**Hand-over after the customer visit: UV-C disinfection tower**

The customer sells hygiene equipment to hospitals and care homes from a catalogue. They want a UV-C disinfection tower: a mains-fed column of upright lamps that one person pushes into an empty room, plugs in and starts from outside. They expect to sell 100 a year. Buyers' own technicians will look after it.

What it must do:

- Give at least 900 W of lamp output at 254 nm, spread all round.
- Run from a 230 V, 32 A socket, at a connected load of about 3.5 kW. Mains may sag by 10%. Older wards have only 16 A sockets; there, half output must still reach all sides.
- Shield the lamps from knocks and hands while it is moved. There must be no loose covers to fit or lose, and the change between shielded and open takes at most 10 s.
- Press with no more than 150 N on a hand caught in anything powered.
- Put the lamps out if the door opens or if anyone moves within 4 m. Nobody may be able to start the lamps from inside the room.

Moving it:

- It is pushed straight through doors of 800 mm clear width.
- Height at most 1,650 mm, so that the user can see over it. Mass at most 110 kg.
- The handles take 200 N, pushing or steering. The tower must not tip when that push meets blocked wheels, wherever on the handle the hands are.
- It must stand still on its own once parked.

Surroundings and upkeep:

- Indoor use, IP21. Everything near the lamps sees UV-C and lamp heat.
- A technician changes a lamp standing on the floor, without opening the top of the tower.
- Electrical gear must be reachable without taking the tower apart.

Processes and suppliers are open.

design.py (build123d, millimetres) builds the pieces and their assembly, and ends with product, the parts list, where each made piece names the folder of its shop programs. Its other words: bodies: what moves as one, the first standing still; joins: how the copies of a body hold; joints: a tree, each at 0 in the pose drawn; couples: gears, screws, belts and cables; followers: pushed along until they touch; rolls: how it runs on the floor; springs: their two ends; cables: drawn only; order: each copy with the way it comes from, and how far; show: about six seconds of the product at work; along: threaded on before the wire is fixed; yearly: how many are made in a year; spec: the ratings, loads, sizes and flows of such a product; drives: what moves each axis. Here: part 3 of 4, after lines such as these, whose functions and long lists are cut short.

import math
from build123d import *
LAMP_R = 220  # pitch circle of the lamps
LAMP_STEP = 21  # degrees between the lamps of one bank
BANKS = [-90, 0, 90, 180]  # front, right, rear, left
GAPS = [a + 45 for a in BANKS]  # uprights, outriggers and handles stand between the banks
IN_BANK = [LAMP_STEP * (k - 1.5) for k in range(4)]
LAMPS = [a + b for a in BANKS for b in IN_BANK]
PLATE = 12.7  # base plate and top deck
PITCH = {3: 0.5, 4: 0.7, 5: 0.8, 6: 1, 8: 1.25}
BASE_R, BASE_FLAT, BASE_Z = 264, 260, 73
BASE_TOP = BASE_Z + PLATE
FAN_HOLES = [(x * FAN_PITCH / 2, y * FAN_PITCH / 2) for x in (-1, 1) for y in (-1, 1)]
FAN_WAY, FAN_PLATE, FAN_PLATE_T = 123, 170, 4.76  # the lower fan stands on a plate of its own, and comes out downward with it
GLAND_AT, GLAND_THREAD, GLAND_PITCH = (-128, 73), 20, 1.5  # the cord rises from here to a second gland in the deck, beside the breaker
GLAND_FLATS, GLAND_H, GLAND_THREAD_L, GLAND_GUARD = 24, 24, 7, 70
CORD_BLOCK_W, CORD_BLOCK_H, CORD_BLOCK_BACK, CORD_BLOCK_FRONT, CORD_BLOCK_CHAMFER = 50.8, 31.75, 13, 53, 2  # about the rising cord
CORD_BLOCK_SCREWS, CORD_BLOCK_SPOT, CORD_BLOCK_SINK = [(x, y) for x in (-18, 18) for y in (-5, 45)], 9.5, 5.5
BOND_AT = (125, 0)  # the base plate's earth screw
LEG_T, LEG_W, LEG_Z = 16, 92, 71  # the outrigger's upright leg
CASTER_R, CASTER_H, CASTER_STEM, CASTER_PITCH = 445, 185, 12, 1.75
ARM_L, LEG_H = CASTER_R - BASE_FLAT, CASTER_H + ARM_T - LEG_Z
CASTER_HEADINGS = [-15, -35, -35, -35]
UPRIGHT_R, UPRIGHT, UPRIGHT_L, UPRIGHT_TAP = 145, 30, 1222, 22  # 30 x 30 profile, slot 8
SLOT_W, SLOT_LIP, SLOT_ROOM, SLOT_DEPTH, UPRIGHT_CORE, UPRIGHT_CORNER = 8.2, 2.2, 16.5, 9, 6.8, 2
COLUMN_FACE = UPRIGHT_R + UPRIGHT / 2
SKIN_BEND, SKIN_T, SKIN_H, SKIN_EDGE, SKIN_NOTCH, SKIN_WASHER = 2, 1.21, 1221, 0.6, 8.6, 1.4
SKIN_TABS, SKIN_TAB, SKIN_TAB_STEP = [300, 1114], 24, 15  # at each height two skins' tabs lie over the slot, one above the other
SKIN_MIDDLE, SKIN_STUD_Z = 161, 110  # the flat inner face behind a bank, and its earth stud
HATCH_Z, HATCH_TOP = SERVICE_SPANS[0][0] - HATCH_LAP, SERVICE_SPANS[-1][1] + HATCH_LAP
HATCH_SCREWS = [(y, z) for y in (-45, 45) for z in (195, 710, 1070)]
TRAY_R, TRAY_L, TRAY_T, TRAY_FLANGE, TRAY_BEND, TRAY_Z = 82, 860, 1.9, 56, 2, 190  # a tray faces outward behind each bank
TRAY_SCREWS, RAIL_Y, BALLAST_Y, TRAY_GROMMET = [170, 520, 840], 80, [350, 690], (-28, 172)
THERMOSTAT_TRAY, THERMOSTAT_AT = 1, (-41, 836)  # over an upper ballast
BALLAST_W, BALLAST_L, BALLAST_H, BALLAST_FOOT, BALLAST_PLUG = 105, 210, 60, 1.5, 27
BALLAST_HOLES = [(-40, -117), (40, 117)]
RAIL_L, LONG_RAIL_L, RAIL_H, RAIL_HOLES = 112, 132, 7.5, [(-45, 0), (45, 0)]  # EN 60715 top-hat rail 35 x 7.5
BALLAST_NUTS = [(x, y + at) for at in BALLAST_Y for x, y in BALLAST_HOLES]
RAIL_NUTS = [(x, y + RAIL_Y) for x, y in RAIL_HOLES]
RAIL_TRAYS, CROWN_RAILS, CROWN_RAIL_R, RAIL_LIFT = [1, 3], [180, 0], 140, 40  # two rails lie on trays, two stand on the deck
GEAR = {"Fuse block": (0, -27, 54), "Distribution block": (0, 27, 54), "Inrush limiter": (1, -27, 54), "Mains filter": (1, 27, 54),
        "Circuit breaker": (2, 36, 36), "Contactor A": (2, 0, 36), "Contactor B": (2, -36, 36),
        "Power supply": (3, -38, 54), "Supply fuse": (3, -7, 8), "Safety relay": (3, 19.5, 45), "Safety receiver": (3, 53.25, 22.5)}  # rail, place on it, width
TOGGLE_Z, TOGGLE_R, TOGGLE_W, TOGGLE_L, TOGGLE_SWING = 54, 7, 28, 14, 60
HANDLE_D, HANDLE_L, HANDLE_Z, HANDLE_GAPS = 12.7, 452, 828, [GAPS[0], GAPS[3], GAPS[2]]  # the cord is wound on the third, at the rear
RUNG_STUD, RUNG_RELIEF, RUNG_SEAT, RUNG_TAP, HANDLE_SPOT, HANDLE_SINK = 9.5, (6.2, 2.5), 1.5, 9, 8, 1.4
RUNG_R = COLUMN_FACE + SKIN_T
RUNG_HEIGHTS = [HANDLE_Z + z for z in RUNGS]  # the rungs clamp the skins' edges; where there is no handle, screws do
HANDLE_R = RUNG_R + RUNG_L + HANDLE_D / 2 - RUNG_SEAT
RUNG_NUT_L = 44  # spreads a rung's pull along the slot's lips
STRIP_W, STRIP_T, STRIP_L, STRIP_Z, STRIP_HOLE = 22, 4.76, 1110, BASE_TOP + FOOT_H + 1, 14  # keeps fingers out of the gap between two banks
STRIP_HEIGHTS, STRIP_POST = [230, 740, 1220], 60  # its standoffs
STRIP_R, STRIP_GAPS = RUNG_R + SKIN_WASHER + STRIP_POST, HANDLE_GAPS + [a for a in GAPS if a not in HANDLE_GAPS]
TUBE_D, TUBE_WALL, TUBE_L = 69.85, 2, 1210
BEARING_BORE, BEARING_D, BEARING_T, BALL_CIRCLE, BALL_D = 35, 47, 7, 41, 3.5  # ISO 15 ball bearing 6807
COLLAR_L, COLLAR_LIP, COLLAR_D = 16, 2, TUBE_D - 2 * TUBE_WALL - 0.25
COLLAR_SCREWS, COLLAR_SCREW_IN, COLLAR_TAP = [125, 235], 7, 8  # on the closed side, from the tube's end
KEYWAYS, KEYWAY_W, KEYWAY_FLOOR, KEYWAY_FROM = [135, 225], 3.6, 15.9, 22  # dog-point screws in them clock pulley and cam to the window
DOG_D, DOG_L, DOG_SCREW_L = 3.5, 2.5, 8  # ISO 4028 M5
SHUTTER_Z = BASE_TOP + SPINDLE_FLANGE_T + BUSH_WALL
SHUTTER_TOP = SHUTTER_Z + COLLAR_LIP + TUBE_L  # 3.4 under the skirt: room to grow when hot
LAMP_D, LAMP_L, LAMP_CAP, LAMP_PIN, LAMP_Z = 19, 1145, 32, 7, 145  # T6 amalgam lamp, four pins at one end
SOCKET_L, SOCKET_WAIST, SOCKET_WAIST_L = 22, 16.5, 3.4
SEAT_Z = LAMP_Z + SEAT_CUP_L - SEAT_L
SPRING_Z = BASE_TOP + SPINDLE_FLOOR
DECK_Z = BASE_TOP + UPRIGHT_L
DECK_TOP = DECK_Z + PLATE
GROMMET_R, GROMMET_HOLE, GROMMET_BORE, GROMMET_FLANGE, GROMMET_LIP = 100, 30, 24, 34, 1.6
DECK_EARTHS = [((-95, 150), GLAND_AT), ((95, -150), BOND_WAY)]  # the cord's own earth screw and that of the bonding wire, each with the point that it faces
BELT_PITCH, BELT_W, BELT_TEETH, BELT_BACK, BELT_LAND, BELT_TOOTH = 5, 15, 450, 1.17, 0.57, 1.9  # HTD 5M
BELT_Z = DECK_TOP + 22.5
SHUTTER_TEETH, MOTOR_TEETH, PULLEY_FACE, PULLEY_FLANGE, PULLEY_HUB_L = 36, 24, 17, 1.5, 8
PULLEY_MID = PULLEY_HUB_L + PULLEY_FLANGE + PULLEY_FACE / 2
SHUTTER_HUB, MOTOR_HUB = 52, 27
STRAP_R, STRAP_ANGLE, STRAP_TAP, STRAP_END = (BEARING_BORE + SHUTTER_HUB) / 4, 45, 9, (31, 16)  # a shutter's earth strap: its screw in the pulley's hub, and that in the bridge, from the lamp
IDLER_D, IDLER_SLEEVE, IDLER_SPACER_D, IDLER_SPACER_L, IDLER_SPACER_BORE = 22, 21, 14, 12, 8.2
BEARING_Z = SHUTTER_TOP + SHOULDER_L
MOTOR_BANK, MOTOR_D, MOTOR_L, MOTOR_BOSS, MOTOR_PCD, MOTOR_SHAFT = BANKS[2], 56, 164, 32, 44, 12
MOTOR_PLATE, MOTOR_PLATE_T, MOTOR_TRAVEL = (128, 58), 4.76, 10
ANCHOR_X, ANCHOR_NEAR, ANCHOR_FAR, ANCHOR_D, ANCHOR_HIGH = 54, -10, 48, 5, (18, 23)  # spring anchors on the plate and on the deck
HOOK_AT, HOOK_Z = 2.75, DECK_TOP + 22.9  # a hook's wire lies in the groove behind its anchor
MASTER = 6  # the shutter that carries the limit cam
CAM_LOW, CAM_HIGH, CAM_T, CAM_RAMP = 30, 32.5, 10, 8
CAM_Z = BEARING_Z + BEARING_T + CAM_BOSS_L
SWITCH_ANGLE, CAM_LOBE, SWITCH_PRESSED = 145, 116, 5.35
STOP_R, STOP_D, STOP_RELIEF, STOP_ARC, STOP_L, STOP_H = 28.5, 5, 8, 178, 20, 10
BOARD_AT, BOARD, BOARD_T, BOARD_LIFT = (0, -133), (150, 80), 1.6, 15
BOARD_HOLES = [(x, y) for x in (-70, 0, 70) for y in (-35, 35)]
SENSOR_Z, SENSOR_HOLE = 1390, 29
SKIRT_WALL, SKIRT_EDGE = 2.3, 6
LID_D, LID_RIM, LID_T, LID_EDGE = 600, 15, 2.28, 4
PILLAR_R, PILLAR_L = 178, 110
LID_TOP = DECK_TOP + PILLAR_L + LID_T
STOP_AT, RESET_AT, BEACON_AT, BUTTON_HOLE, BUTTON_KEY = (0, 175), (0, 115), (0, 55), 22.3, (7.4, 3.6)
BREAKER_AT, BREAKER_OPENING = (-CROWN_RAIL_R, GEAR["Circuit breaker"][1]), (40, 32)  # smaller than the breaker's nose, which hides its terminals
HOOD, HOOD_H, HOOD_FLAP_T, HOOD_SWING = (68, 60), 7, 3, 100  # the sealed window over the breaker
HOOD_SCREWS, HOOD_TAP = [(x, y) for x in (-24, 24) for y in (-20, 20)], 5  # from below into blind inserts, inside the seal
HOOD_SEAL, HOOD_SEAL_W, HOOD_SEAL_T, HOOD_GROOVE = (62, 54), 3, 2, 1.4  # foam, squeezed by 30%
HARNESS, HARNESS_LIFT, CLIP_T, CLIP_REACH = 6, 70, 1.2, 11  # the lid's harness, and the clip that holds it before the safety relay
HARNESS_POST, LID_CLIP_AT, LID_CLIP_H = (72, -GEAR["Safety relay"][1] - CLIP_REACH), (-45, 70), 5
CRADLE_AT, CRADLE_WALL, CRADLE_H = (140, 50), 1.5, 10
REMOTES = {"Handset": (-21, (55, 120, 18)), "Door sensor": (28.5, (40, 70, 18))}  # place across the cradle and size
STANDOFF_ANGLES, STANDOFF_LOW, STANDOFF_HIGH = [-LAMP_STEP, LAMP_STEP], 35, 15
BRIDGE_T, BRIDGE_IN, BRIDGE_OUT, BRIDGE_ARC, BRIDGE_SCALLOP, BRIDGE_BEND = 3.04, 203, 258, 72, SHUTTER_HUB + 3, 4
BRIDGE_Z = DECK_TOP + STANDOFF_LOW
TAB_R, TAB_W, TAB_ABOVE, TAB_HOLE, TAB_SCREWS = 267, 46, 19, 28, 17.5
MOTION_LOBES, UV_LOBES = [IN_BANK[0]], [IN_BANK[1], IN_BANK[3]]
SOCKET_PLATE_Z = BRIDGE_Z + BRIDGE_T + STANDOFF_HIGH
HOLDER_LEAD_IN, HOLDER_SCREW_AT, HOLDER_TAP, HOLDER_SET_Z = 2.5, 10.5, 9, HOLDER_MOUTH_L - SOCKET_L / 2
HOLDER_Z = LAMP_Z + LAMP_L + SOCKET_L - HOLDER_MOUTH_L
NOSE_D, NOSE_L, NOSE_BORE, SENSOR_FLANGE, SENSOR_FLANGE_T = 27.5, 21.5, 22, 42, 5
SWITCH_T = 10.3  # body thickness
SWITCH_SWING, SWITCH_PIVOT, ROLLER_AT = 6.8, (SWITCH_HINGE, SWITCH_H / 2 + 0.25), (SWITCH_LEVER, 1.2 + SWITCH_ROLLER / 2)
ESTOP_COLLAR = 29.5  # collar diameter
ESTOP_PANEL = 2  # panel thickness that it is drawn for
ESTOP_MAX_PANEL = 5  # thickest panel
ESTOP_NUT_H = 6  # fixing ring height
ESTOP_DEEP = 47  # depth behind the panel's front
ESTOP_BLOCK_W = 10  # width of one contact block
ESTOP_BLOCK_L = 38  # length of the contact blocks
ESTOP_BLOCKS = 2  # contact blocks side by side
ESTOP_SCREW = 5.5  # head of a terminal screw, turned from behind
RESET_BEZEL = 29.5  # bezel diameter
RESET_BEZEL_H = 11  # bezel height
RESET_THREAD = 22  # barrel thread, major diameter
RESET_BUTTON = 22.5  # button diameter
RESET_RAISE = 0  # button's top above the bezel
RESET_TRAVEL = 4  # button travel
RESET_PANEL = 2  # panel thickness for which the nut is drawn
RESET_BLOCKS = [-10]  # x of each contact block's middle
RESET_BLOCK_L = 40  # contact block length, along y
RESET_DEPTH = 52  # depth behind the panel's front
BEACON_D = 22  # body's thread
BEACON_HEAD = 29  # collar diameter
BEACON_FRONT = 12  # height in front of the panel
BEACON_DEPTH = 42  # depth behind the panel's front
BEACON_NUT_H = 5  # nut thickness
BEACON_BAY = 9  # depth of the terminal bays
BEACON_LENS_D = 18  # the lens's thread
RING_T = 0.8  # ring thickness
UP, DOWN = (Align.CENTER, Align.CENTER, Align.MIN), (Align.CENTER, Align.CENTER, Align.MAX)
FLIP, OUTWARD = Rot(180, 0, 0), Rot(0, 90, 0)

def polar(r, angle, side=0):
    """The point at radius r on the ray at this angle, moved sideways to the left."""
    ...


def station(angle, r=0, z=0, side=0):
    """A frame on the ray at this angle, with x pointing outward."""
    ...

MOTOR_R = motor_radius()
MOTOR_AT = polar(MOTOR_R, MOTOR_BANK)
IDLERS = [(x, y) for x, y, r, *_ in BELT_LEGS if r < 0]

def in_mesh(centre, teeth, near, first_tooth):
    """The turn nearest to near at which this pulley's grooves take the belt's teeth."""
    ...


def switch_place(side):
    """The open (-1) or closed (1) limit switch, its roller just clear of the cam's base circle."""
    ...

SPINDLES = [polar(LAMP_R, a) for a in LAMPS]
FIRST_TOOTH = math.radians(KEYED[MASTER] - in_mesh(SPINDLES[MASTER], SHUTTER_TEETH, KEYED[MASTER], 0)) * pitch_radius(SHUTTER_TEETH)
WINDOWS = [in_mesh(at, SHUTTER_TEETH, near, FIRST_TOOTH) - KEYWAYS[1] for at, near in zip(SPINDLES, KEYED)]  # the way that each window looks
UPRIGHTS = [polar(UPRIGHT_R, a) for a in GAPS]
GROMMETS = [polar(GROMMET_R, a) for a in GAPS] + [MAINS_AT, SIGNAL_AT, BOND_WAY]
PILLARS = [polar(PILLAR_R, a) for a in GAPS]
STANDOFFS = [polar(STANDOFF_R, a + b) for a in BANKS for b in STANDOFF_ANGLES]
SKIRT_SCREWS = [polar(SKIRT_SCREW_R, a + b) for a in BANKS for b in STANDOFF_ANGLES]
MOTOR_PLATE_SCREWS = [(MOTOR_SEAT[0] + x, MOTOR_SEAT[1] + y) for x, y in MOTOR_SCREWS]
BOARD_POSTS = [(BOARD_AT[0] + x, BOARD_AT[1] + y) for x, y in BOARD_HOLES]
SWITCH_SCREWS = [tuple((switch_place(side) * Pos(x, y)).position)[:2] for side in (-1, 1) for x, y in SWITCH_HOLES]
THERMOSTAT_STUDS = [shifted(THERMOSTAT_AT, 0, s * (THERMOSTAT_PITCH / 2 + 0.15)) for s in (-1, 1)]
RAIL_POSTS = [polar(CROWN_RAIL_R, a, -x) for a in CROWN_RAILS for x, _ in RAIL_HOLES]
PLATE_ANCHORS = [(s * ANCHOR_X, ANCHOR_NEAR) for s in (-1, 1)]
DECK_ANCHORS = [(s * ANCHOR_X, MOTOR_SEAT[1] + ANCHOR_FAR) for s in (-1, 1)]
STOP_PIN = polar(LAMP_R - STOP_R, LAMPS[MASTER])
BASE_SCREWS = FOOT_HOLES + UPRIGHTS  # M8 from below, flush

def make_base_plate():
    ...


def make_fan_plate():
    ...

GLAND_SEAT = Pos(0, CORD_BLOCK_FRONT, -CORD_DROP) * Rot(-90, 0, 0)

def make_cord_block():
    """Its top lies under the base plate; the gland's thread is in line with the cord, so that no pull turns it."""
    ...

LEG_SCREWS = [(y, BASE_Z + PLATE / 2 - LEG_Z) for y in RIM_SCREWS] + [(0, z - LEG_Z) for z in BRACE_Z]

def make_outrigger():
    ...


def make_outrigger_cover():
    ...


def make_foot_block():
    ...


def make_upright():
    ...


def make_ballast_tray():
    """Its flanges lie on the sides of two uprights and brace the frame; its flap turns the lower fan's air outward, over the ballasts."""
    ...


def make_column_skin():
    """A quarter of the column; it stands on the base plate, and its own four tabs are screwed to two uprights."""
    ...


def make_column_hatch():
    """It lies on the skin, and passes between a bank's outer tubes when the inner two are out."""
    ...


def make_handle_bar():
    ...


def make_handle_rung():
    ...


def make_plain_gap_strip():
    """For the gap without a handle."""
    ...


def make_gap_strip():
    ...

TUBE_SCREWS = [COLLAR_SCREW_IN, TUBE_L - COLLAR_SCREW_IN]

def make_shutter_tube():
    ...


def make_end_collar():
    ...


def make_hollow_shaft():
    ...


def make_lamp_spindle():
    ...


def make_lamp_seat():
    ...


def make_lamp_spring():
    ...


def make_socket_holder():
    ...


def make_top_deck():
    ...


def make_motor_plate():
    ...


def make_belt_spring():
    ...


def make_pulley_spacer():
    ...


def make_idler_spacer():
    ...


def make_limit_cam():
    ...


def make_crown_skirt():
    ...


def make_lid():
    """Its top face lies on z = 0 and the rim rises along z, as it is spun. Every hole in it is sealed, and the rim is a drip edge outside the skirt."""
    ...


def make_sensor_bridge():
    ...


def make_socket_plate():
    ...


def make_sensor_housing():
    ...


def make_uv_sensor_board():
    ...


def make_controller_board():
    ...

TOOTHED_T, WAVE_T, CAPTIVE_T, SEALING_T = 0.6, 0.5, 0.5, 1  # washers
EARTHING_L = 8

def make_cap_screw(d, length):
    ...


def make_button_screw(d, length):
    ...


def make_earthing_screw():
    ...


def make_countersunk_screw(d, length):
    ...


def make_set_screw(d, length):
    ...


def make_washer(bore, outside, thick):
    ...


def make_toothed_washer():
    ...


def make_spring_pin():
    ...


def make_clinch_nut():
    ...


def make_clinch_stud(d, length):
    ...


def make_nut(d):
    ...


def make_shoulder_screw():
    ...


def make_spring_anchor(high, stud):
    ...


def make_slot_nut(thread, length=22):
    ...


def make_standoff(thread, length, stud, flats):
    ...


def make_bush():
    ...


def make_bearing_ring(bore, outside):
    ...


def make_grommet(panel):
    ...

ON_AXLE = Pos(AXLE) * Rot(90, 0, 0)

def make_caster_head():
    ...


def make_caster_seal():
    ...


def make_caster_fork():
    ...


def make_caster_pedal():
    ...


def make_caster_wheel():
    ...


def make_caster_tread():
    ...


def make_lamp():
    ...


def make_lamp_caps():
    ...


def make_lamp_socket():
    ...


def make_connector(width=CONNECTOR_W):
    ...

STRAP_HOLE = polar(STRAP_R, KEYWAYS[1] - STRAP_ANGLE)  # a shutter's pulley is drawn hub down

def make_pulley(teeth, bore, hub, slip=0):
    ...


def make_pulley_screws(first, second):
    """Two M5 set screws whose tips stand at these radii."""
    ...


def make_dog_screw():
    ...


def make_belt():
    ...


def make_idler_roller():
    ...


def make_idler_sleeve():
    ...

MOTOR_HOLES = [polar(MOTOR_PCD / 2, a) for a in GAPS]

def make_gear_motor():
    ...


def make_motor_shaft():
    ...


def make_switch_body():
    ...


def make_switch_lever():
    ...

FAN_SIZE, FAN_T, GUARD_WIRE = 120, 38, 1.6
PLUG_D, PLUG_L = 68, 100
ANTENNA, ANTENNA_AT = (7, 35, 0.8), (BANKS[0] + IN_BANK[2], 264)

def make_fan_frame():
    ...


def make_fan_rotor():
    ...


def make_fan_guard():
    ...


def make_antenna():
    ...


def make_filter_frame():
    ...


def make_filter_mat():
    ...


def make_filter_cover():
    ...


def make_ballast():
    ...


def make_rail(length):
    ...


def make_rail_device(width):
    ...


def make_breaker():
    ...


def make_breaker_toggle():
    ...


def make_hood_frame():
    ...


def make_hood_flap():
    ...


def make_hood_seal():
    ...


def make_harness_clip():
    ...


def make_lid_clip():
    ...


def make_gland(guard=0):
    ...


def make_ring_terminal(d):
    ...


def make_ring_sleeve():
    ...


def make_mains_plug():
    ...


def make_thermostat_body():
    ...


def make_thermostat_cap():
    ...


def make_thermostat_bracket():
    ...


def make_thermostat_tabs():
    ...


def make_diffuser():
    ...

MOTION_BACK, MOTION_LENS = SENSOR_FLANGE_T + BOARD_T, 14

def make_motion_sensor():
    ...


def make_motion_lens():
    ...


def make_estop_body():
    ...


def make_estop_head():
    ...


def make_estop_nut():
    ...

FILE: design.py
def make_estop_contacts():
    top = -ESTOP_MAX_PANEL - ESTOP_NUT_H - 2
    with BuildPart() as contacts:
        with Locations((0, 0, top - 3)):
            Box(ESTOP_COLLAR, ESTOP_COLLAR, 6)  # coupling on the body's end
        fillet(contacts.edges().filter_by(Axis.Z), 2)
        with Locations((0, 0, (top - 6 - ESTOP_DEEP) / 2)):
            with GridLocations(ESTOP_BLOCK_W, 0, ESTOP_BLOCKS, 1):
                Box(ESTOP_BLOCK_W - 0.3, ESTOP_BLOCK_L, ESTOP_DEEP + top - 6)
        with GridLocations(ESTOP_BLOCK_W, ESTOP_BLOCK_L, ESTOP_BLOCKS, 2):
            with Locations((0, 0, 8 - ESTOP_DEEP)):
                Box(4.5, 12, 4.5, mode=Mode.SUBTRACT)  # the wire goes in at the block's end
        with GridLocations(ESTOP_BLOCK_W, ESTOP_BLOCK_L - 10, ESTOP_BLOCKS, 2):
            with Locations((0, 0, -ESTOP_DEEP)):
                Cylinder(ESTOP_SCREW / 2 + 0.5, 6, mode=Mode.SUBTRACT)
            with Locations((0, 0, 2.2 - ESTOP_DEEP)):
                Cylinder(ESTOP_SCREW / 2, 2.4)  # terminal screw, sunk
            with Locations((0, 0, 1 - ESTOP_DEEP)):
                Box(ESTOP_SCREW, 1, 1.6, mode=Mode.SUBTRACT)
    return contacts.part


def make_reset_barrel():
    with BuildPart() as barrel:
        with Locations((0, 0, RESET_BEZEL_H / 2)):
            Cylinder(RESET_BEZEL / 2, RESET_BEZEL_H)
        chamfer(barrel.edges().sort_by(Axis.Z)[-1], 2.2)
        with Locations((0, 0, -9)):
            Cylinder(RESET_THREAD / 2, 18)
        with Locations((0, 0, 1)):
            Cylinder(RESET_BUTTON / 2 + 0.15, 20, align=UP, mode=Mode.SUBTRACT)
        with Locations((0, RESET_THREAD / 2, -0.8)):
            Box(3, 2.4, 1.6)  # key for the notch in the panel
    return barrel.part


def make_reset_button():
    with BuildPart() as button:
        with Locations((0, 0, 1.2 + RESET_TRAVEL)):
            Cylinder(RESET_BUTTON / 2, RESET_BEZEL_H + RESET_RAISE - 1.2 - RESET_TRAVEL, align=UP)
        fillet(button.edges().sort_by(Axis.Z)[-1], 0.8)
    return button.part


def make_reset_nut():
    with BuildPart() as nut:
        with BuildSketch(Plane.XY.offset(-RESET_PANEL)):
            Circle(14)
            with PolarLocations(14, 12):
                Circle(1, mode=Mode.SUBTRACT)  # grips for the ring spanner
            Circle(RESET_THREAD / 2 + 0.05, mode=Mode.SUBTRACT)
        extrude(amount=-5)
    return nut.part


def make_reset_blocks():
    with BuildPart() as blocks:
        with BuildSketch(Plane.XY.offset(-14)):
            RectangleRounded(30, RESET_BLOCK_L, 2)  # collar that clips on the barrel
        extrude(amount=-10)
        with Locations((0, 0, -14)):
            Cylinder(RESET_THREAD / 2 + 0.05, 8, mode=Mode.SUBTRACT)
        with Locations(*[(x, 0, -12 - RESET_DEPTH / 2) for x in RESET_BLOCKS]):
            Box(9.6, RESET_BLOCK_L - 2, RESET_DEPTH - 24)
        with Locations(*[(x, s * (RESET_BLOCK_L / 2 - 6), -RESET_DEPTH) for x in RESET_BLOCKS for s in (-1, 1)]):
            Cylinder(3.3, 8, mode=Mode.SUBTRACT)  # terminal screws
        with Locations(*[(x, s * (RESET_BLOCK_L / 2 - 6), -RESET_DEPTH + 3) for x in RESET_BLOCKS for s in (-1, 1)]):
            Cylinder(2.8, 2.4)
            Box(6, 0.8, 1.2, align=DOWN, mode=Mode.SUBTRACT)
    return blocks.part


def make_beacon_body():
    with BuildPart() as body:
        Cylinder(BEACON_HEAD / 2, BEACON_FRONT / 4, align=UP)
        Cylinder(BEACON_D / 2, BEACON_DEPTH, align=DOWN)
        Cylinder(BEACON_LENS_D / 2, BEACON_FRONT / 2, mode=Mode.SUBTRACT)
        with Locations(*[(s * (BEACON_D / 2 + 1), 0, -BEACON_DEPTH) for s in (-1, 1)]):
            Box(BEACON_D, 0.62 * BEACON_D, BEACON_BAY, align=UP, mode=Mode.SUBTRACT)  # a bay for each terminal
    return body.part


def make_beacon_lens():
    with BuildPart() as lens:
        with Locations((0, 0, BEACON_FRONT / 4)):
            Cylinder(BEACON_HEAD / 2 - 1, 0.75 * BEACON_FRONT, align=UP)
        fillet(lens.edges().group_by(Axis.Z)[-1], 0.3 * BEACON_FRONT)
        Cylinder(BEACON_LENS_D / 2, BEACON_FRONT / 2 - 2)
        Cylinder(BEACON_LENS_D / 2, BEACON_FRONT / 2, align=UP)
    return lens.part

def make_beacon_nut():
    with BuildPart() as nut:
        with BuildSketch():
            Circle(BEACON_HEAD / 2)
            with PolarLocations(BEACON_HEAD / 2 + 0.5, 12):
                Circle(1.5, mode=Mode.SUBTRACT)
            Circle(BEACON_D / 2, mode=Mode.SUBTRACT)
        extrude(amount=-BEACON_NUT_H)
    return nut.part


def make_cradle():
    with BuildPart() as cradle:
        for x, (width, length, _) in REMOTES.values():
            with BuildSketch():
                with Locations((x, 0)):
                    RectangleRounded(width + 0.6 + 2 * CRADLE_WALL, length + 0.6 + 2 * CRADLE_WALL, 8)
            extrude(amount=CRADLE_H)
        for x, (width, length, _) in REMOTES.values():
            with BuildSketch(Plane.XY.offset(CRADLE_WALL)):
                with Locations((x, 0)):
                    RectangleRounded(width + 0.6, length + 0.6, 6.3)
            extrude(amount=CRADLE_H, mode=Mode.SUBTRACT)
    return cradle.part


def make_remote(width, length, thick):
    with BuildPart() as remote:  # a plain case with a sunk screen or lens
        with BuildSketch():
            RectangleRounded(width, length, 6)
        extrude(amount=thick)
        fillet(remote.faces().sort_by(Axis.Z)[-1].edges(), 3)
        with BuildSketch(Plane.XY.offset(thick)):
            with Locations((0, length / 8)):
                RectangleRounded(width - 12, length / 2, 2)
        extrude(amount=-0.6, mode=Mode.SUBTRACT)
    return remote.part


# ================================================================ places
MODULES = [station(a, LAMP_R) for a in LAMPS]
TURNED = [Pos(*at) * Rot(0, 0, a) for at, a in zip(SPINDLES, WINDOWS)]  # what turns with each shutter
SPACED = [place for k, place in enumerate(TURNED) if k != MASTER]
POSTS = [station(a, UPRIGHT_R) for a in GAPS]
LEGS = [station(a, BASE_FLAT, LEG_Z) for a in GAPS]
CASTERS = [Pos(*polar(CASTER_R, a), CASTER_H) * Rot(0, 0, heading) for a, heading in zip(GAPS, CASTER_HEADINGS)]
TRAYS = [station(a, TRAY_R, TRAY_Z) * Plane((0, 0, 0), (0, 1, 0), (1, 0, 0)).location for a in BANKS]  # x across, y up, z outward
TRAY_FIXINGS = [post * Pos(0, s * UPRIGHT / 2, TRAY_Z + y) * Rot(-90 * s, 0, 0) for post in POSTS for s in (-1, 1) for y in TRAY_SCREWS]
BALLASTS = [tray * Pos(0, y, TRAY_T) for tray in TRAYS for y in BALLAST_Y]
RAILS = [TRAYS[t] * Pos(0, RAIL_Y, TRAY_T) for t in RAIL_TRAYS] + [station(a, CROWN_RAIL_R, DECK_TOP + RAIL_LIFT) * Rot(0, 0, -90) for a in CROWN_RAILS]
DEVICES = {name: RAILS[r] * Pos(x, 0, RAIL_H) for name, (r, x, _) in GEAR.items()}
TOGGLE = DEVICES["Circuit breaker"] * Pos(0, 0, TOGGLE_Z) * Rot(-TOGGLE_SWING / 2, 0, 0)
SKIN_BOLTS = [(a + 45 * s, z + s * SKIN_TAB_STEP) for a in BANKS for s in (-1, 1) for z in SKIN_TABS] + [(a, z) for a in GAPS if a not in HANDLE_GAPS for z in RUNG_HEIGHTS]
SKIN_SCREWS = len(SKIN_BOLTS)  # from here on, the gap strips' standoffs take the place of screws
SKIN_BOLTS += [(a, z) for a in STRIP_GAPS for z in STRIP_HEIGHTS]
SKIN_FIXINGS = [station(a, COLUMN_FACE, z) * OUTWARD for a, z in SKIN_BOLTS]
SKIN_STUDS = [station(a, SKIN_MIDDLE + SKIN_T, SKIN_STUD_Z) * Rot(0, -90, 0) for a in BANKS]  # x up, z inward
HATCH_FIXINGS = [station(a, SKIN_MIDDLE, z, y) * OUTWARD for a in BANKS for y, z in HATCH_SCREWS]
RUNG_PLACES = [station(a, RUNG_R, z) * OUTWARD for a in HANDLE_GAPS for z in RUNG_HEIGHTS]
ACROSS = Rot(0, 0, 90)
PULLEYS = [place * Pos(0, 0, BELT_Z + PULLEY_MID) * Rot(0, 0, KEYWAYS[1]) * FLIP for place in TURNED]
PULLEY_SCREWS = [place * station(a, KEYWAY_FLOOR, BELT_Z + PULLEY_MID - PULLEY_HUB_L / 2) * OUTWARD for place in TURNED for a in KEYWAYS]
STRAP_STARTS = [place * station(STRAP_ANGLE, STRAP_R, BELT_Z + PULLEY_MID) * ACROSS for place in TURNED]
STRAP_ENDS = [module * Pos(*STRAP_END, BRIDGE_Z + BRIDGE_T) * Rot(0, 0, -90) for module in MODULES]
CAM_SCREWS = [TURNED[MASTER] * station(a, KEYWAY_FLOOR, CAM_Z + CAM_T / 2) * OUTWARD for a in KEYWAYS]
MOTOR = Pos(*MOTOR_AT, DECK_TOP)
MOTOR_TURN = Rot(0, 0, in_mesh(MOTOR_AT, MOTOR_TEETH, 180, FIRST_TOOTH))
MOTOR_PULLEY = Pos(*MOTOR_AT, BELT_Z - PULLEY_MID) * MOTOR_TURN
PULLS = [Pos(x, MOTOR_R + y - HOOK_AT, HOOK_Z) * Rot(-90, 0, 0) for x, y in PLATE_ANCHORS]
SWITCHES = [switch_place(side) for side in (-1, 1)]
LEVERS = [place * Pos(*SWITCH_PIVOT) * Rot(0, 0, -pressed) * Pos(-Vector(*SWITCH_PIVOT)) for place, pressed in zip(SWITCHES, (SWITCH_PRESSED, 0))]
FANS = [Pos(0, 0, BASE_Z), Pos(0, 0, DECK_TOP) * Rot(0, 0, 45)]
FAN_CONNECTOR = Pos(0, polar(GROMMET_R + 10, GAPS[3])[1], BASE_TOP + 10)
CORD_BLOCK = Pos(*GLAND_AT, BASE_Z)
UV_SENSORS = [station(a + b, TAB_R, SENSOR_Z) * OUTWARD * ACROSS for a in BANKS for b in UV_LOBES]
MOTION_SENSORS = [station(a + b, TAB_R, SENSOR_Z) * OUTWARD * ACROSS for a in BANKS for b in MOTION_LOBES]
CONTROLLER = Pos(*BOARD_AT, DECK_TOP + BOARD_LIFT)
BUTTONS = [Pos(*at, LID_TOP) for at in (STOP_AT, RESET_AT, BEACON_AT)]
CRADLE = Pos(*CRADLE_AT, LID_TOP)
BREAKER_HOOD = Pos(*BREAKER_AT, LID_TOP)
HARNESS_CLIP = Pos(*HARNESS_POST, DECK_TOP + HARNESS_LIFT)
LID_CONNECTOR = HARNESS_CLIP * Pos(-40, CLIP_REACH, HARNESS / 2 + CLIP_T)
LID_CLIP = Pos(*LID_CLIP_AT, LID_TOP - LID_T) * FLIP
EARTH_SCREWS = [Pos(*BOND_AT, BASE_TOP + TOOTHED_T) * ACROSS]
EARTH_SCREWS += [Pos(x, y, DECK_TOP + TOOTHED_T) * Rot(0, 0, math.degrees(math.atan2(v - y, u - x))) for (x, y), (u, v) in DECK_EARTHS]
EARTHS = EARTH_SCREWS + [stud * Pos(0, 0, SKIN_T + TOOTHED_T) for stud in SKIN_STUDS]
THERMOSTAT = TRAYS[THERMOSTAT_TRAY] * Pos(*THERMOSTAT_AT, TRAY_T) * ACROSS
FILTER = Pos(0, 0, BASE_Z - FAN_PLATE_T) * Rot(0, 0, 45) * FLIP
AERIAL = station(*ANTENNA_AT, DECK_Z)
PLUG = Pos(GLAND_AT[0], 680, PLUG_D / 2) * Rot(90, 0, 0)
LEAD_Z, LEAD_CORNER, CONNECTOR_AT = 1400, (178, 82), (48, 36)  # the inner lamps' leads go round the rail gear


def lead_way(bank, lamp):
    """A lamp's lead from above: the socket, the corner if it has one, its place in the grommet."""
    side, inner = math.copysign(1, lamp), abs(lamp) < LAMP_STEP
    corner = [polar(LEAD_CORNER[0], bank, side * LEAD_CORNER[1])] * inner
    return [Vector(*at, LEAD_Z) for at in (polar(LAMP_R, bank + lamp), *corner, polar(GROMMET_R + 4 - 8 * inner, bank + 45 * side, -4 * side))]


LEAD_WAYS = [lead_way(bank, lamp) for bank in BANKS for lamp in IN_BANK]
CONNECTORS = [Plane(spots[-2], spots[-1] - spots[-2], (0, 0, 1)).location * Pos(CONNECTOR_AT[len(spots) - 2]) for spots in LEAD_WAYS]

if __name__ == "__main__":
    base_plate, outrigger, cover, foot_block = make_base_plate(), make_outrigger(), make_outrigger_cover(), make_foot_block()
    upright, tray, skin, handle_bar, rung = make_upright(), make_ballast_tray(), make_column_skin(), make_handle_bar(), make_handle_rung()
    tube, collar, shaft, spindle = make_shutter_tube(), make_end_collar(), make_hollow_shaft(), make_lamp_spindle()
    seat, spring, holder, spacer = make_lamp_seat(), make_lamp_spring(), make_socket_holder(), make_idler_spacer()
    bridge, socket_plate, housing, sensor_board = make_sensor_bridge(), make_socket_plate(), make_sensor_housing(), make_uv_sensor_board()
    head, fork, pedal, wheel, tread = make_caster_head(), make_caster_fork(), make_caster_pedal(), make_caster_wheel(), make_caster_tread()
    lamp, caps, socket, bush, grommet = make_lamp(), make_lamp_caps(), make_lamp_socket(), make_bush(), make_grommet(PLATE)
    pulley, pulley_spacer, dog_screw, belt_spring = make_pulley(SHUTTER_TEETH, BEARING_BORE, SHUTTER_HUB), make_pulley_spacer(), make_dog_screw(), make_belt_spring()
    inner_ring, outer_ring, connector, seal = make_bearing_ring(BEARING_BORE, BALL_CIRCLE), make_bearing_ring(BALL_CIRCLE + 0.1, BEARING_D), make_connector(), make_caster_seal()
    roller, sleeve, switch, lever = make_idler_roller(), make_idler_sleeve(), make_switch_body(), make_switch_lever()
    fan_frame, fan_rotor, fan_guard, ballast, rail = make_fan_frame(), make_fan_rotor(), make_fan_guard(), make_ballast(), make_rail(RAIL_L)
    diffuser, motion_sensor, motion_lens, clinch_nut = make_diffuser(), make_motion_sensor(), make_motion_lens(), make_clinch_nut()
    device = {name: make_rail_device(width - 0.2) for name, (_, _, width) in GEAR.items()}
    m3x6, m3x10, m3x16, m4x6, m4x8, m4x16 = (make_button_screw(d, length) for d, length in ((3, 6), (3, 10), (3, 16), (4, 6), (4, 8), (4, 16)))
    m5x8, m5x12, m6x10, m6x12, m6x16 = (make_button_screw(d, length) for d, length in ((5, 8), (5, 12), (6, 10), (6, 12), (6, 16)))
    m4x50, m5x35, m8x30, m8x45 = (make_cap_screw(d, length) for d, length in ((4, 50), (5, 35), (8, 30), (8, 45)))
    sunk_m6x30, sunk_m8x30, set_screw, guide_screw = make_countersunk_screw(6, 30), make_countersunk_screw(8, 30), make_set_screw(3, 5), make_shoulder_screw()
    slot_nut_m5, slot_nut_m6, rung_nut, nut_m3, nut_m5 = make_slot_nut(5), make_slot_nut(6), make_slot_nut(8, RUNG_NUT_L), make_nut(3), make_nut(5)
    stud_m3, stud_m5, plate_anchor, deck_anchor = make_clinch_stud(3, 8), make_clinch_stud(5, 10), make_spring_anchor(ANCHOR_HIGH[0], 4.5), make_spring_anchor(ANCHOR_HIGH[1], 8)
    washer_m5, wave_washer, contact_washer = make_washer(5.3, 10, 1), make_washer(5.3, 10, WAVE_T), make_washer(6.1, 18, SKIN_WASHER)
    toothed_washer, ring_terminal, ring_sleeve = make_toothed_washer(), make_ring_terminal(5), make_ring_sleeve()
    hatch, earthing_screw, strap_terminal, sealing_washer, hood_seal = make_column_hatch(), make_earthing_screw(), make_ring_terminal(4), make_washer(6.7, 11, SEALING_T), make_hood_seal()
    board_post, low_post, high_post = make_standoff(3, BOARD_LIFT, 6, 5.5), make_standoff(6, STANDOFF_LOW, 10, 10), make_standoff(6, STANDOFF_HIGH, 10, 10)
    pillar, rail_post, tray_grommet = make_standoff(6, PILLAR_L, 10, 10), make_standoff(4, RAIL_LIFT, 8, 7), make_grommet(TRAY_T)
    gap_strip, strip_post = make_gap_strip(), make_standoff(6, STRIP_POST, 10, 10)

    assembly = Compound(children=[
        Pos(0, 0, BASE_Z) * base_plate,  # Base plate-1
        *[station(a, BASE_FLAT, BASE_TOP) * foot_block for a in GAPS],  # Foot block
        *[Pos(*at, BASE_Z) * FLIP * sunk_m8x30 for at in BASE_SCREWS],  # Base screw
        *[leg * outrigger for leg in LEGS],  # Outrigger
        *[leg * Pos(0, 0, LEG_H) * cover for leg in LEGS],  # Outrigger cover
        *[leg * Pos(LEG_T, y, z) * OUTWARD * sunk_m6x30 for leg in LEGS for y, z in LEG_SCREWS],  # Outrigger screw
        *[place * head for place in CASTERS],  # Caster head
        *[place * seal for place in CASTERS],  # Caster seal
        *[place * fork for place in CASTERS],  # Caster fork
        *[place * pedal for place in CASTERS],  # Caster pedal
        *[place * ON_AXLE * wheel for place in CASTERS],  # Caster wheel
        *[place * ON_AXLE * tread for place in CASTERS],  # Caster tread
        CORD_BLOCK * make_cord_block(),  # Cord block-1
        *[CORD_BLOCK * Pos(*at, CORD_BLOCK_SINK - CORD_BLOCK_H) * FLIP * m5x35 for at in CORD_BLOCK_SCREWS],  # Cord block screw
        CORD_BLOCK * GLAND_SEAT * make_gland(GLAND_GUARD),  # Cord gland-1
        PLUG * make_mains_plug(),  # Mains plug-1
        *[place * Pos(0, 0, -TOOTHED_T) * toothed_washer for place in EARTHS],  # Earth washer
        *[place * ring_terminal for place in EARTHS],  # Earth terminal
        *[place * ring_sleeve for place in EARTHS],  # Earth terminal sleeve
        *[place * Pos(0, 0, RING_T) * m5x12 for place in EARTH_SCREWS],  # Earth screw
        *[place * stud_m5 for place in SKIN_STUDS],  # Earth stud
        *[place * Pos(0, 0, RING_T) * nut_m5 for place in EARTHS[len(EARTH_SCREWS):]],  # Earth nut
        Pos(0, 0, BASE_Z - FAN_PLATE_T) * make_fan_plate(),  # Fan plate-1
        FAN_CONNECTOR * connector,  # Fan connector-1
        *[place * fan_frame for place in FANS],  # Fan frame
        *[place * fan_rotor for place in FANS],  # Fan rotor
        *[place * Pos(0, 0, FAN_T) * fan_guard for place in FANS],  # Fan guard
        *[place * Pos(x, y, FAN_T + GUARD_WIRE) * m4x50 for place in FANS for x, y in FAN_HOLES],  # Fan screw
        FILTER * make_filter_frame(),  # Filter frame-1
        FILTER * make_filter_mat(),  # Filter mat-1
        FILTER * make_filter_cover(),  # Filter cover-1
        *[FILTER * Pos(*at, 3) * m4x16 for at in FAN_HOLES],  # Filter screw

        *[post * Pos(0, 0, BASE_TOP) * upright for post in POSTS],  # Upright
        *[place * tray for place in TRAYS],  # Ballast tray
        *[place * Pos(*TRAY_GROMMET, TRAY_T) * tray_grommet for place in TRAYS],  # Tray grommet
        *[place * Pos(0, 0, -SLOT_LIP) * ACROSS * slot_nut_m5 for place in TRAY_FIXINGS],  # Tray nut
        *[place * Pos(0, 0, TRAY_T) * m5x8 for place in TRAY_FIXINGS],  # Tray screw
        *[place * Pos(*at) * FLIP * clinch_nut for place in TRAYS for at in BALLAST_NUTS],  # Clinch nut
        *[TRAYS[t] * Pos(*at) * FLIP * clinch_nut for t in RAIL_TRAYS for at in RAIL_NUTS],  # Clinch nut
        *[place * ballast for place in BALLASTS],  # Ballast
        *[place * Pos(*at, BALLAST_FOOT) * m4x6 for place in BALLASTS for at in BALLAST_HOLES],  # Ballast screw
        *[place * rail for place in RAILS[:-1]],  # Rail
        RAILS[-1] * make_rail(LONG_RAIL_L),  # Long rail-1
        *[place * Pos(*at, 1) * m4x6 for place in RAILS for at in RAIL_HOLES],  # Rail screw
        *[Pos(*at, DECK_TOP) * rail_post for at in RAIL_POSTS],  # Rail standoff
        DEVICES["Circuit breaker"] * make_breaker(),  # Circuit breaker-1
        TOGGLE * make_breaker_toggle(),  # Breaker toggle-1
        DEVICES["Inrush limiter"] * device["Inrush limiter"],  # Inrush limiter-1
        DEVICES["Mains filter"] * device["Mains filter"],  # Mains filter-1
        *[DEVICES[name] * device["Contactor A"] for name in ("Contactor A", "Contactor B")],  # Contactor
        DEVICES["Distribution block"] * device["Distribution block"],  # Distribution block-1
        DEVICES["Fuse block"] * device["Fuse block"],  # Fuse block-1
        DEVICES["Supply fuse"] * device["Supply fuse"],  # Supply fuse-1
        DEVICES["Power supply"] * device["Power supply"],  # Power supply-1
        DEVICES["Safety relay"] * device["Safety relay"],  # Safety relay-1
        DEVICES["Safety receiver"] * device["Safety receiver"],  # Safety receiver-1
        *[station(a, 0, BASE_TOP) * skin for a in BANKS],  # Column skin
        *[place * Pos(0, 0, -SLOT_LIP) * slot_nut_m6 for place in SKIN_FIXINGS],  # Skin nut
        *[place * Pos(0, 0, SKIN_T) * contact_washer for place in SKIN_FIXINGS],  # Skin washer
        *[place * Pos(0, 0, SKIN_T + SKIN_WASHER) * m6x10 for place in SKIN_FIXINGS[:SKIN_SCREWS]],  # Skin screw
        *[place * FLIP * clinch_nut for place in HATCH_FIXINGS],  # Hatch nut
        *[station(a, SKIN_MIDDLE + SKIN_T, HATCH_Z) * hatch for a in BANKS],  # Column hatch
        *[place * Pos(0, 0, 2 * SKIN_T) * earthing_screw for place in HATCH_FIXINGS],  # Hatch screw
        *[place * Pos(0, 0, -SKIN_T - SLOT_LIP) * rung_nut for place in RUNG_PLACES],  # Rung nut
        *[place * rung for place in RUNG_PLACES],  # Handle rung
        *[station(a, HANDLE_R, HANDLE_Z) * OUTWARD * handle_bar for a in HANDLE_GAPS],  # Handle bar
        *[place * Pos(0, 0, HANDLE_R - RUNG_R + HANDLE_D / 2 - HANDLE_SINK) * m4x16 for place in RUNG_PLACES],  # Handle screw
        *[place * Pos(0, 0, SKIN_T + SKIN_WASHER) * strip_post for place in SKIN_FIXINGS[SKIN_SCREWS:]],  # Strip standoff
        *[station(a, STRIP_R, STRIP_Z) * gap_strip for a in HANDLE_GAPS],  # Gap strip
        station(STRIP_GAPS[-1], STRIP_R, STRIP_Z) * make_plain_gap_strip(),  # Plain gap strip-1
        *[place * Pos(0, 0, SKIN_T + SKIN_WASHER + STRIP_POST + STRIP_T) * m6x12 for place in SKIN_FIXINGS[SKIN_SCREWS:]],  # Strip screw

        *[module * Pos(0, 0, BASE_TOP) * spindle for module in MODULES],  # Lamp spindle
        *[module * Pos(0, 0, SPRING_Z) * m6x16 for module in MODULES],  # Spindle screw
        *[place * Pos(0, 0, SHUTTER_Z + COLLAR_LIP) * tube for place in TURNED],  # Shutter tube
        *[place * Pos(0, 0, SHUTTER_Z) * collar for place in TURNED],  # End collar
        *[place * station(a, TUBE_D / 2, SHUTTER_Z + COLLAR_LIP + z) * OUTWARD * m4x8 for place in TURNED for a in COLLAR_SCREWS for z in TUBE_SCREWS],  # Collar screw, thread lock
        *[place * Pos(0, 0, SHUTTER_Z) * FLIP * bush for place in TURNED],  # Bush
        *[place * Pos(0, 0, SHUTTER_TOP) * shaft for place in TURNED],  # Hollow shaft
        *[place * Pos(0, 0, BEARING_Z) * inner_ring for place in TURNED],  # Bearing inner ring
        *[module * Pos(0, 0, BEARING_Z) * outer_ring for module in MODULES],  # Bearing outer ring
        *[module * Pos(0, 0, SPRING_Z) * spring for module in MODULES],  # Lamp spring
        *[module * Pos(0, 0, SEAT_Z) * seat for module in MODULES],  # Lamp seat
        *[module * Pos(0, 0, LAMP_Z) * lamp for module in MODULES],  # UV-C lamp
        *[module * Pos(0, 0, LAMP_Z) * caps for module in MODULES],  # Lamp caps
        *[module * Pos(0, 0, LAMP_Z + LAMP_L) * socket for module in MODULES],  # Lamp socket
        *[module * Pos(0, 0, HOLDER_Z) * holder for module in MODULES],  # Socket holder
        *[module * Pos(SOCKET_WAIST / 2 + 5, 0, HOLDER_Z + HOLDER_SET_Z) * OUTWARD * set_screw for module in MODULES],  # Socket set screw
        *[module * Pos(0, HOLDER_SCREW_AT, SOCKET_PLATE_Z + BRIDGE_T) * m3x10 for module in MODULES],  # Holder screw
        *[place * connector for place in CONNECTORS],  # Lamp connector

        Pos(0, 0, DECK_Z) * make_top_deck(),  # Top deck-1
        *[Pos(*at, DECK_TOP) * m8x30 for at in UPRIGHTS],  # Deck screw
        *[Pos(*at, DECK_TOP) * grommet for at in GROMMETS],  # Grommet
        Pos(*GLAND_AT, DECK_TOP) * make_gland(),  # Deck gland-1
        *[place * pulley for place in PULLEYS],  # Shutter pulley
        *[place * dog_screw for place in PULLEY_SCREWS],  # Pulley screw
        *[place * Pos(0, 0, BEARING_Z + BEARING_T) * pulley_spacer for place in SPACED],  # Pulley spacer
        *[place * strap_terminal for place in STRAP_STARTS + STRAP_ENDS],  # Strap terminal
        *[place * Pos(0, 0, RING_T) * earthing_screw for place in STRAP_STARTS + STRAP_ENDS],  # Strap screw
        Pos(0, 0, BELT_Z - BELT_W / 2) * make_belt(),  # Timing belt-1
        *[Pos(*at, DECK_TOP) * spacer for at in IDLERS],  # Idler spacer
        *[Pos(*at, BELT_Z) * sleeve for at in IDLERS],  # Idler sleeve
        *[Pos(*at, BELT_Z) * roller for at in IDLERS],  # Idler roller
        *[Pos(*at, BELT_Z + IDLER_SLEEVE / 2) * m8x45 for at in IDLERS],  # Idler screw
        MOTOR * make_gear_motor(),  # Gear motor-1
        MOTOR * MOTOR_TURN * make_motor_shaft(),  # Motor shaft-1
        MOTOR * make_motor_plate(),  # Motor plate-1
        *[MOTOR * Pos(*at, MOTOR_PLATE_T) * m5x12 for at in MOTOR_HOLES],  # Motor screw
        *[Pos(*at, DECK_TOP + MOTOR_PLATE_T) * washer_m5 for at in MOTOR_PLATE_SCREWS],  # Guide washer
        *[Pos(*at, DECK_TOP) * guide_screw for at in MOTOR_PLATE_SCREWS],  # Guide screw
        *[MOTOR * Pos(*at, MOTOR_PLATE_T) * plate_anchor for at in PLATE_ANCHORS],  # Plate anchor
        *[Pos(*at, DECK_TOP) * deck_anchor for at in DECK_ANCHORS],  # Deck anchor
        *[place * belt_spring for place in PULLS],  # Belt spring
        MOTOR_PULLEY * make_pulley(MOTOR_TEETH, MOTOR_SHAFT, MOTOR_HUB, 8),  # Motor pulley-1
        MOTOR_PULLEY * make_pulley_screws(MOTOR_SHAFT / 2 - 1, MOTOR_SHAFT / 2),  # Motor pulley screws-1
        TURNED[MASTER] * Pos(0, 0, CAM_Z) * make_limit_cam(),  # Limit cam-1
        *[place * dog_screw for place in CAM_SCREWS],  # Cam screw
        Pos(*STOP_PIN, DECK_TOP + STOP_H) * Rot(0, 0, LAMPS[MASTER] - 90) * make_spring_pin(),  # Stop pin-1
        *[place * switch for place in SWITCHES],  # Limit switch
        *[place * lever for place in LEVERS],  # Switch lever
        *[Pos(*at, DECK_TOP + SWITCH_T) * m3x16 for at in SWITCH_SCREWS],  # Switch screw
        THERMOSTAT * make_thermostat_body(),  # Thermostat body-1
        THERMOSTAT * make_thermostat_cap(),  # Thermostat cap-1
        THERMOSTAT * make_thermostat_bracket(),  # Thermostat bracket-1
        THERMOSTAT * make_thermostat_tabs(),  # Thermostat tabs-1
        *[TRAYS[THERMOSTAT_TRAY] * Pos(*at) * stud_m3 for at in THERMOSTAT_STUDS],  # Thermostat stud
        *[TRAYS[THERMOSTAT_TRAY] * Pos(*at, TRAY_T + 0.7) * nut_m3 for at in THERMOSTAT_STUDS],  # Thermostat nut
        *[Pos(*at, DECK_TOP) * board_post for at in BOARD_POSTS],  # Board standoff
        CONTROLLER * make_controller_board(),  # Controller board-1
        *[CONTROLLER * Pos(*at, BOARD_T) * m3x6 for at in BOARD_HOLES],  # Board screw

        Pos(0, 0, DECK_Z) * make_crown_skirt(),  # Crown skirt-1
        *[Pos(*at, DECK_Z - SKIRT_WALL) * FLIP * wave_washer for at in SKIRT_SCREWS],  # Skirt spring washer
        *[Pos(*at, DECK_Z - SKIRT_WALL - WAVE_T) * FLIP * m5x12 for at in SKIRT_SCREWS],  # Skirt screw
        AERIAL * make_antenna(),  # Radio antenna-1
        *[Pos(*at, DECK_TOP) * low_post for at in STANDOFFS],  # Bridge standoff
        *[station(a, 0, BRIDGE_Z) * bridge for a in BANKS],  # Sensor bridge
        *[Pos(*at, BRIDGE_Z + BRIDGE_T) * high_post for at in STANDOFFS],  # Socket standoff
        *[station(a, 0, SOCKET_PLATE_Z) * socket_plate for a in BANKS],  # Socket plate
        *[Pos(*at, SOCKET_PLATE_Z + BRIDGE_T) * m6x12 for at in STANDOFFS],  # Socket plate screw
        *[place * housing for place in UV_SENSORS],  # Sensor housing
        *[place * Pos(0, 0, NOSE_L) * diffuser for place in UV_SENSORS],  # Sensor window

        *[place * Pos(0, 0, -MOTION_BACK) * sensor_board for place in UV_SENSORS],  # UV sensor board
        *[place * motion_sensor for place in MOTION_SENSORS],  # Motion sensor
        *[place * Pos(0, 0, NOSE_L - 3) * motion_lens for place in MOTION_SENSORS],  # Motion sensor lens
        *[place * Pos(s * TAB_SCREWS, 0, -MOTION_BACK) * FLIP * m3x10 for place in UV_SENSORS + MOTION_SENSORS for s in (-1, 1)],  # Sensor screw
        *[Pos(*at, DECK_TOP) * pillar for at in PILLARS],  # Lid pillar
        Pos(0, 0, LID_TOP) * Rot(0, 180, 0) * make_lid(),  # Lid-1
        *[Pos(*at, LID_TOP) * sealing_washer for at in PILLARS],  # Lid washer
        *[Pos(*at, LID_TOP + SEALING_T) * m6x12 for at in PILLARS],  # Lid screw
        BREAKER_HOOD * make_hood_frame(),  # Breaker window frame-1
        BREAKER_HOOD * make_hood_flap(),  # Breaker window flap-1
        *[BREAKER_HOOD * Pos(0, 0, z) * hood_seal for z in (HOOD_GROOVE - HOOD_SEAL_T, HOOD_H - HOOD_GROOVE)],  # Breaker window seal
        *[BREAKER_HOOD * Pos(*at, -LID_T) * FLIP * m3x6 for at in HOOD_SCREWS],  # Breaker window screw
        Pos(*HARNESS_POST, DECK_TOP) * make_standoff(4, HARNESS_LIFT, 8, 7),  # Harness standoff-1
        HARNESS_CLIP * make_harness_clip(),  # Harness clip-1
        HARNESS_CLIP * Pos(0, 0, 2 * CLIP_T) * m4x8,  # Harness screw-1
        LID_CONNECTOR * make_connector(20),  # Lid connector-1
        LID_CLIP * make_lid_clip(),  # Lid clip-1
        BUTTONS[0] * make_estop_body(),  # Emergency stop body-1
        BUTTONS[0] * make_estop_head(),  # Emergency stop head-1
        BUTTONS[0] * Pos(0, 0, ESTOP_PANEL - LID_T) * make_estop_nut(),  # Emergency stop nut-1
        BUTTONS[0] * make_estop_contacts(),  # Emergency stop contacts-1
        BUTTONS[1] * make_reset_barrel(),  # Reset button barrel-1
        BUTTONS[1] * make_reset_button(),  # Reset button cap-1
        BUTTONS[1] * Pos(0, 0, RESET_PANEL - LID_T) * make_reset_nut(),  # Reset button nut-1
        BUTTONS[1] * make_reset_blocks(),  # Reset button contacts-1
        BUTTONS[2] * make_beacon_body(),  # Warning lamp body-1
        BUTTONS[2] * make_beacon_lens(),  # Warning lamp lens-1
        BUTTONS[2] * Pos(0, 0, -LID_T) * make_beacon_nut(),  # Warning lamp nut-1
        CRADLE * make_cradle(),  # Cradle-1
        CRADLE * Pos(REMOTES["Handset"][0], 0, CRADLE_WALL) * make_remote(*REMOTES["Handset"][1]),  # Handset-1
        CRADLE * Pos(REMOTES["Door sensor"][0], 0, CRADLE_WALL) * make_remote(*REMOTES["Door sensor"][1]),  # Door sensor-1
    ])


# ================================================================ product
def copies(piece, count, first=1):
    return [f"{piece}-{k}" for k in range(first, first + count)]


def share(piece, each, k):
    """The copies that belong to the k-th group, where each group has so many."""
    return copies(piece, each, k * each + 1)


def point(place, x=0, y=0, z=0):
    return [round(v, 3) for v in (place * Pos(x, y, z)).position]


def way(place, x=0, y=0, z=1):
    return [round(v, 5) for v in (place * Pos(x, y, z)).position - place.position]


def made(folder, material, finish):
    return {"folder": folder, "material": material, "finish": finish}


def bought(name, material, finish, grams, *threads, **more):
    return {"bought": name, "material": material, "finish": finish, "grams": grams, **({"threads": list(threads)} if threads else {}), **more}


def fastener(name):
    return {"bought": name, "finish": "stainless steel"}


def thread(male, d, start, end, pitch=None):
    return {"male": male, "d": d, "pitch": pitch or PITCH[d], "from": list(start), "to": list(end)}


def standoff(d, length, stud, grams):
    return bought(f"male-female hexagon standoff M{d} x {length} + {stud}", "stainless steel 303", "stainless steel", grams,
                  thread(True, d, (0, 0, 0), (0, 0, -stud)), thread(False, d, (0, 0, length), (0, 0, length - 2 * d)))


def slot_nut(d, grams, length=22):
    return bought(f"T-slot nut {length} x 13.5 with sprung ball, for profile 30, slot 8, M{d}, steel", "mild steel", "zinc steel", grams, thread(False, d, (0, 0, 1.2), (0, 0, -6.4)))


def anchor(high, stud, grams):
    return bought(f"anchor post for tension springs, 5 x {high + 7}, with groove, M4 x {stud}", "stainless steel 303", "stainless steel", grams, thread(True, 4, (0, 0, 0), (0, 0, -stud)))


def pulley_threads(male, *spans):
    return [thread(male, 5, (*polar(start, a), PULLEY_HUB_L / 2), (*polar(end, a), PULLEY_HUB_L / 2)) for a, (start, end) in zip((0, 90), spans)]


AL, SHEET = "aluminium 6061-T6", "aluminium 5052-H32"
CASTER = "swivel castor 150 x 32 rubber, stem M12 x 25, with total-lock brake, double ball race, 100 kg"  # screwed in by its locked fork, with thread lock
LAMP = "UV-C amalgam lamp 200 W, 115 V 2 A, 65 W at 254 nm, ozone-free, 19 x 1152, G10q"
GEAR_MOTOR = "planetary gear motor 56 mm, 24 V, 10 rpm, 5 N m, 300:1, 0.6 A"
SHUTTER_PULLEY = "timing pulley HTD 5M, 36 teeth, 15 mm belt, bore 35, two M5 holes in line with grooves, one M4 in the hub's face, bare"
BEARING = "ball bearing 6807-2Z, 35 x 47 x 7, 4.7 kN"
DOG_SCREW = bought("set screw with dog point ISO 4028 M5 x 8, with locking patch", "steel 45H", "black steel", 0.8, thread(True, 5, (0, 0, DOG_L), (0, 0, DOG_SCREW_L)))
DRIVE_PULLEY = "timing pulley HTD 5M, 24 teeth, 15 mm belt, on a friction slip hub of 2.5 N m, bore 12"
IDLER = "smooth belt idler 22 x 17 on two sealed ball bearings, bore 8"
SWITCH = "lever microswitch V3, roller lever 25 mm, 5 A 250 V"
FAN = "axial fan with brushless motor and tachometer output, 120 x 120 x 38, closed corners, 24 V 6.7 W, 2700 rpm, 185 m3/h"
FILTER_KIT = "fan filter kit 120 mm: frame, mat and snap-on cover"
BREAKER = "two-pole circuit breaker C25 with 30 mA residual current trip, type A, 230 V, for 35 mm rail"
HOOD_UNIT = "hinged clear window with catch and seals for rail gear, 2 modules, IP67, four M3 brass inserts"
BEACON = "signal lamp 22 mm, LED, 24 V AC/DC, yellow, screw terminals, front IP66"
MOTION = "passive infrared motion sensor 24 V, 5 m, 110 degrees, NC relay contact"
STOP = "emergency stop button 22 mm, 40 mm head, twist release, 2 NC, front IP66"
RESET = "industrial push button 22 mm, momentary, flush, 1 NO, front IP66"
CUT_OUT = "bimetal disc thermostat, 70 C, opens when hot, 10 A"
RING = "crimp ring terminal M5, blue, 1.5-2.5 mm2"
CONNECTOR = bought("keyed four-pole wire-to-wire connector with latch, 600 V 9 A, touch-proof", "PA6 V0", "white plastic", 5)
GLAND, GLAND_SCREW = "brass cable gland M20 x 1.5, cable 7 to 13 mm, IP68", thread(True, GLAND_THREAD, (0, 0, 0), (0, 0, -GLAND_THREAD_L), GLAND_PITCH)
EARTHING_SCREW = bought(f"earthing screw M4 x {EARTHING_L}, button head with hexagon socket and captive toothed washer", "stainless steel 304", "stainless steel", 1.3,
                        thread(True, 4, (0, 0, 0), (0, 0, CAPTIVE_T - EARTHING_L)))

PIECES = {
    "Base plate": made("base_plate", AL, "aluminium"),
    "Foot block": made("foot_block", AL, "aluminium"),
    "Fan plate": made("fan_plate", SHEET, "aluminium"),
    "Cord block": made("cord_block", AL, "aluminium"),
    "Outrigger": made("outrigger", AL, "aluminium"),
    "Outrigger cover": made("outrigger_cover", SHEET, "aluminium"),
    "Upright": made("upright", "aluminium 6063-T6", "aluminium"),
    "Ballast tray": made("ballast_tray", SHEET, "aluminium"),
    "Column skin": made("column_skin", SHEET, "polished aluminium"),
    "Column hatch": made("column_hatch", SHEET, "polished aluminium"),
    "Handle rung": made("handle_rung", "stainless steel 303", "stainless steel"),
    "Handle bar": made("handle_bar", "stainless steel 303", "stainless steel"),
    "Gap strip": made("gap_strip", SHEET, "aluminium"),
    "Plain gap strip": made("plain_gap_strip", SHEET, "aluminium"),
    "Lamp spindle": made("lamp_spindle", AL, "nickel"),
    "Shutter tube": made("shutter_tube", "aluminium 6063-T6", "aluminium"),
    "End collar": made("end_collar", AL, "aluminium"),
    "Hollow shaft": made("hollow_shaft", AL, "aluminium"),
    "Lamp spring": made("lamp_spring", "stainless steel 304", "stainless steel"),
    "Lamp seat": made("lamp_seat", "PTFE", "white plastic"),
    "Socket holder": made("socket_holder", "PTFE", "white plastic"),
    "Top deck": made("top_deck", AL, "aluminium"),
    "Idler spacer": made("idler_spacer", AL, "aluminium"),
    "Pulley spacer": made("pulley_spacer", AL, "aluminium"),
    "Motor plate": made("motor_plate", SHEET, "dark grey anodised aluminium"),
    "Belt spring": made("belt_spring", "spring steel", "zinc steel"),
    "Limit cam": made("limit_cam", AL, "aluminium"),
    "Controller board": made("controller_board", "FR4", "green"),
    "Crown skirt": made("crown_skirt", "PC V0", "#39445f paint"),
    "Sensor bridge": made("sensor_bridge", SHEET, "aluminium"),
    "Socket plate": made("socket_plate", SHEET, "aluminium"),
    "Sensor housing": made("sensor_housing", AL, "black anodised aluminium"),
    "UV sensor board": made("uv_sensor_board", "FR4", "green"),
    "Lid": made("lid", SHEET, "#15171c paint"),

    "Caster head": bought(CASTER, "zinc steel", "chrome", 150, thread(True, CASTER_STEM, (0, 0, 0), (0, 0, 25), CASTER_PITCH)),
    "Caster seal": bought(CASTER, "PA6", "black plastic", 2),
    "Caster fork": bought(CASTER, "zinc steel", "chrome", 430),
    "Caster pedal": bought(CASTER, "zinc steel", "steel", 70),
    "Caster wheel": bought(CASTER, "PP", "#8d8b84 plastic", 270),
    "Caster tread": bought(CASTER, "rubber", "#3b3a39 rubber", 180),
    "UV-C lamp": bought(LAMP, "quartz glass", "#e2fffb plastic", 150),
    "Lamp caps": bought(LAMP, "ceramic", "#d5dfd8 plastic", 30),
    "Lamp socket": bought("ceramic lamp socket G10q, four pins, 600 V, with PTFE leads", "ceramic", "white plastic", 16),
    "Lamp connector": CONNECTOR, "Fan connector": CONNECTOR,
    "Lid connector": bought("keyed eight-pole wire-to-wire connector with latch, 600 V 9 A, touch-proof", "PA6 V0", "white plastic", 9),
    "Bush": bought("flanged wrapped bronze bush with graphite pockets, 40 x 44 x 16, flange 53", "phosphor bronze", "bronze", 48),
    "Bearing inner ring": bought(BEARING, "bearing steel", "steel", 13),
    "Bearing outer ring": bought(BEARING, "bearing steel", "steel", 17),
    "Gear motor": bought(GEAR_MOTOR, "steel and zinc", "steel", 1800, *[thread(False, 5, (*at, 0), (*at, -10)) for at in MOTOR_HOLES]),
    "Motor shaft": bought(GEAR_MOTOR, "steel C45", "steel", 35),
    "Motor pulley": bought(DRIVE_PULLEY, "aluminium 6061 and steel", "aluminium", 120, *pulley_threads(False, (6, 13.5), (6, 13.5))),
    "Motor pulley screws": bought(DRIVE_PULLEY, "steel 45H", "black steel", 1.5, *pulley_threads(True, (5, 11), (6, 12))),
    "Shutter pulley": bought(SHUTTER_PULLEY, "aluminium 6061", "aluminium", 104, *pulley_threads(False, *[(BEARING_BORE / 2, SHUTTER_HUB / 2)] * 2),
                             thread(False, 4, (*STRAP_HOLE, 0), (*STRAP_HOLE, STRAP_TAP))),
    "Pulley screw": DOG_SCREW, "Cam screw": DOG_SCREW,
    "Timing belt": bought("timing belt HTD 5M, 15 wide, endless, 2250 long, 450 teeth", "rubber", "black rubber", 115, flexible=True),
    "Idler sleeve": bought(IDLER, "bearing steel", "steel", 11),
    "Idler roller": bought(IDLER, "bearing steel", "steel", 30),
    "Limit switch": bought(SWITCH, "pbt", "black plastic", 6.1),
    "Switch lever": bought(SWITCH, "stainless steel 304", "stainless steel", 0.84),
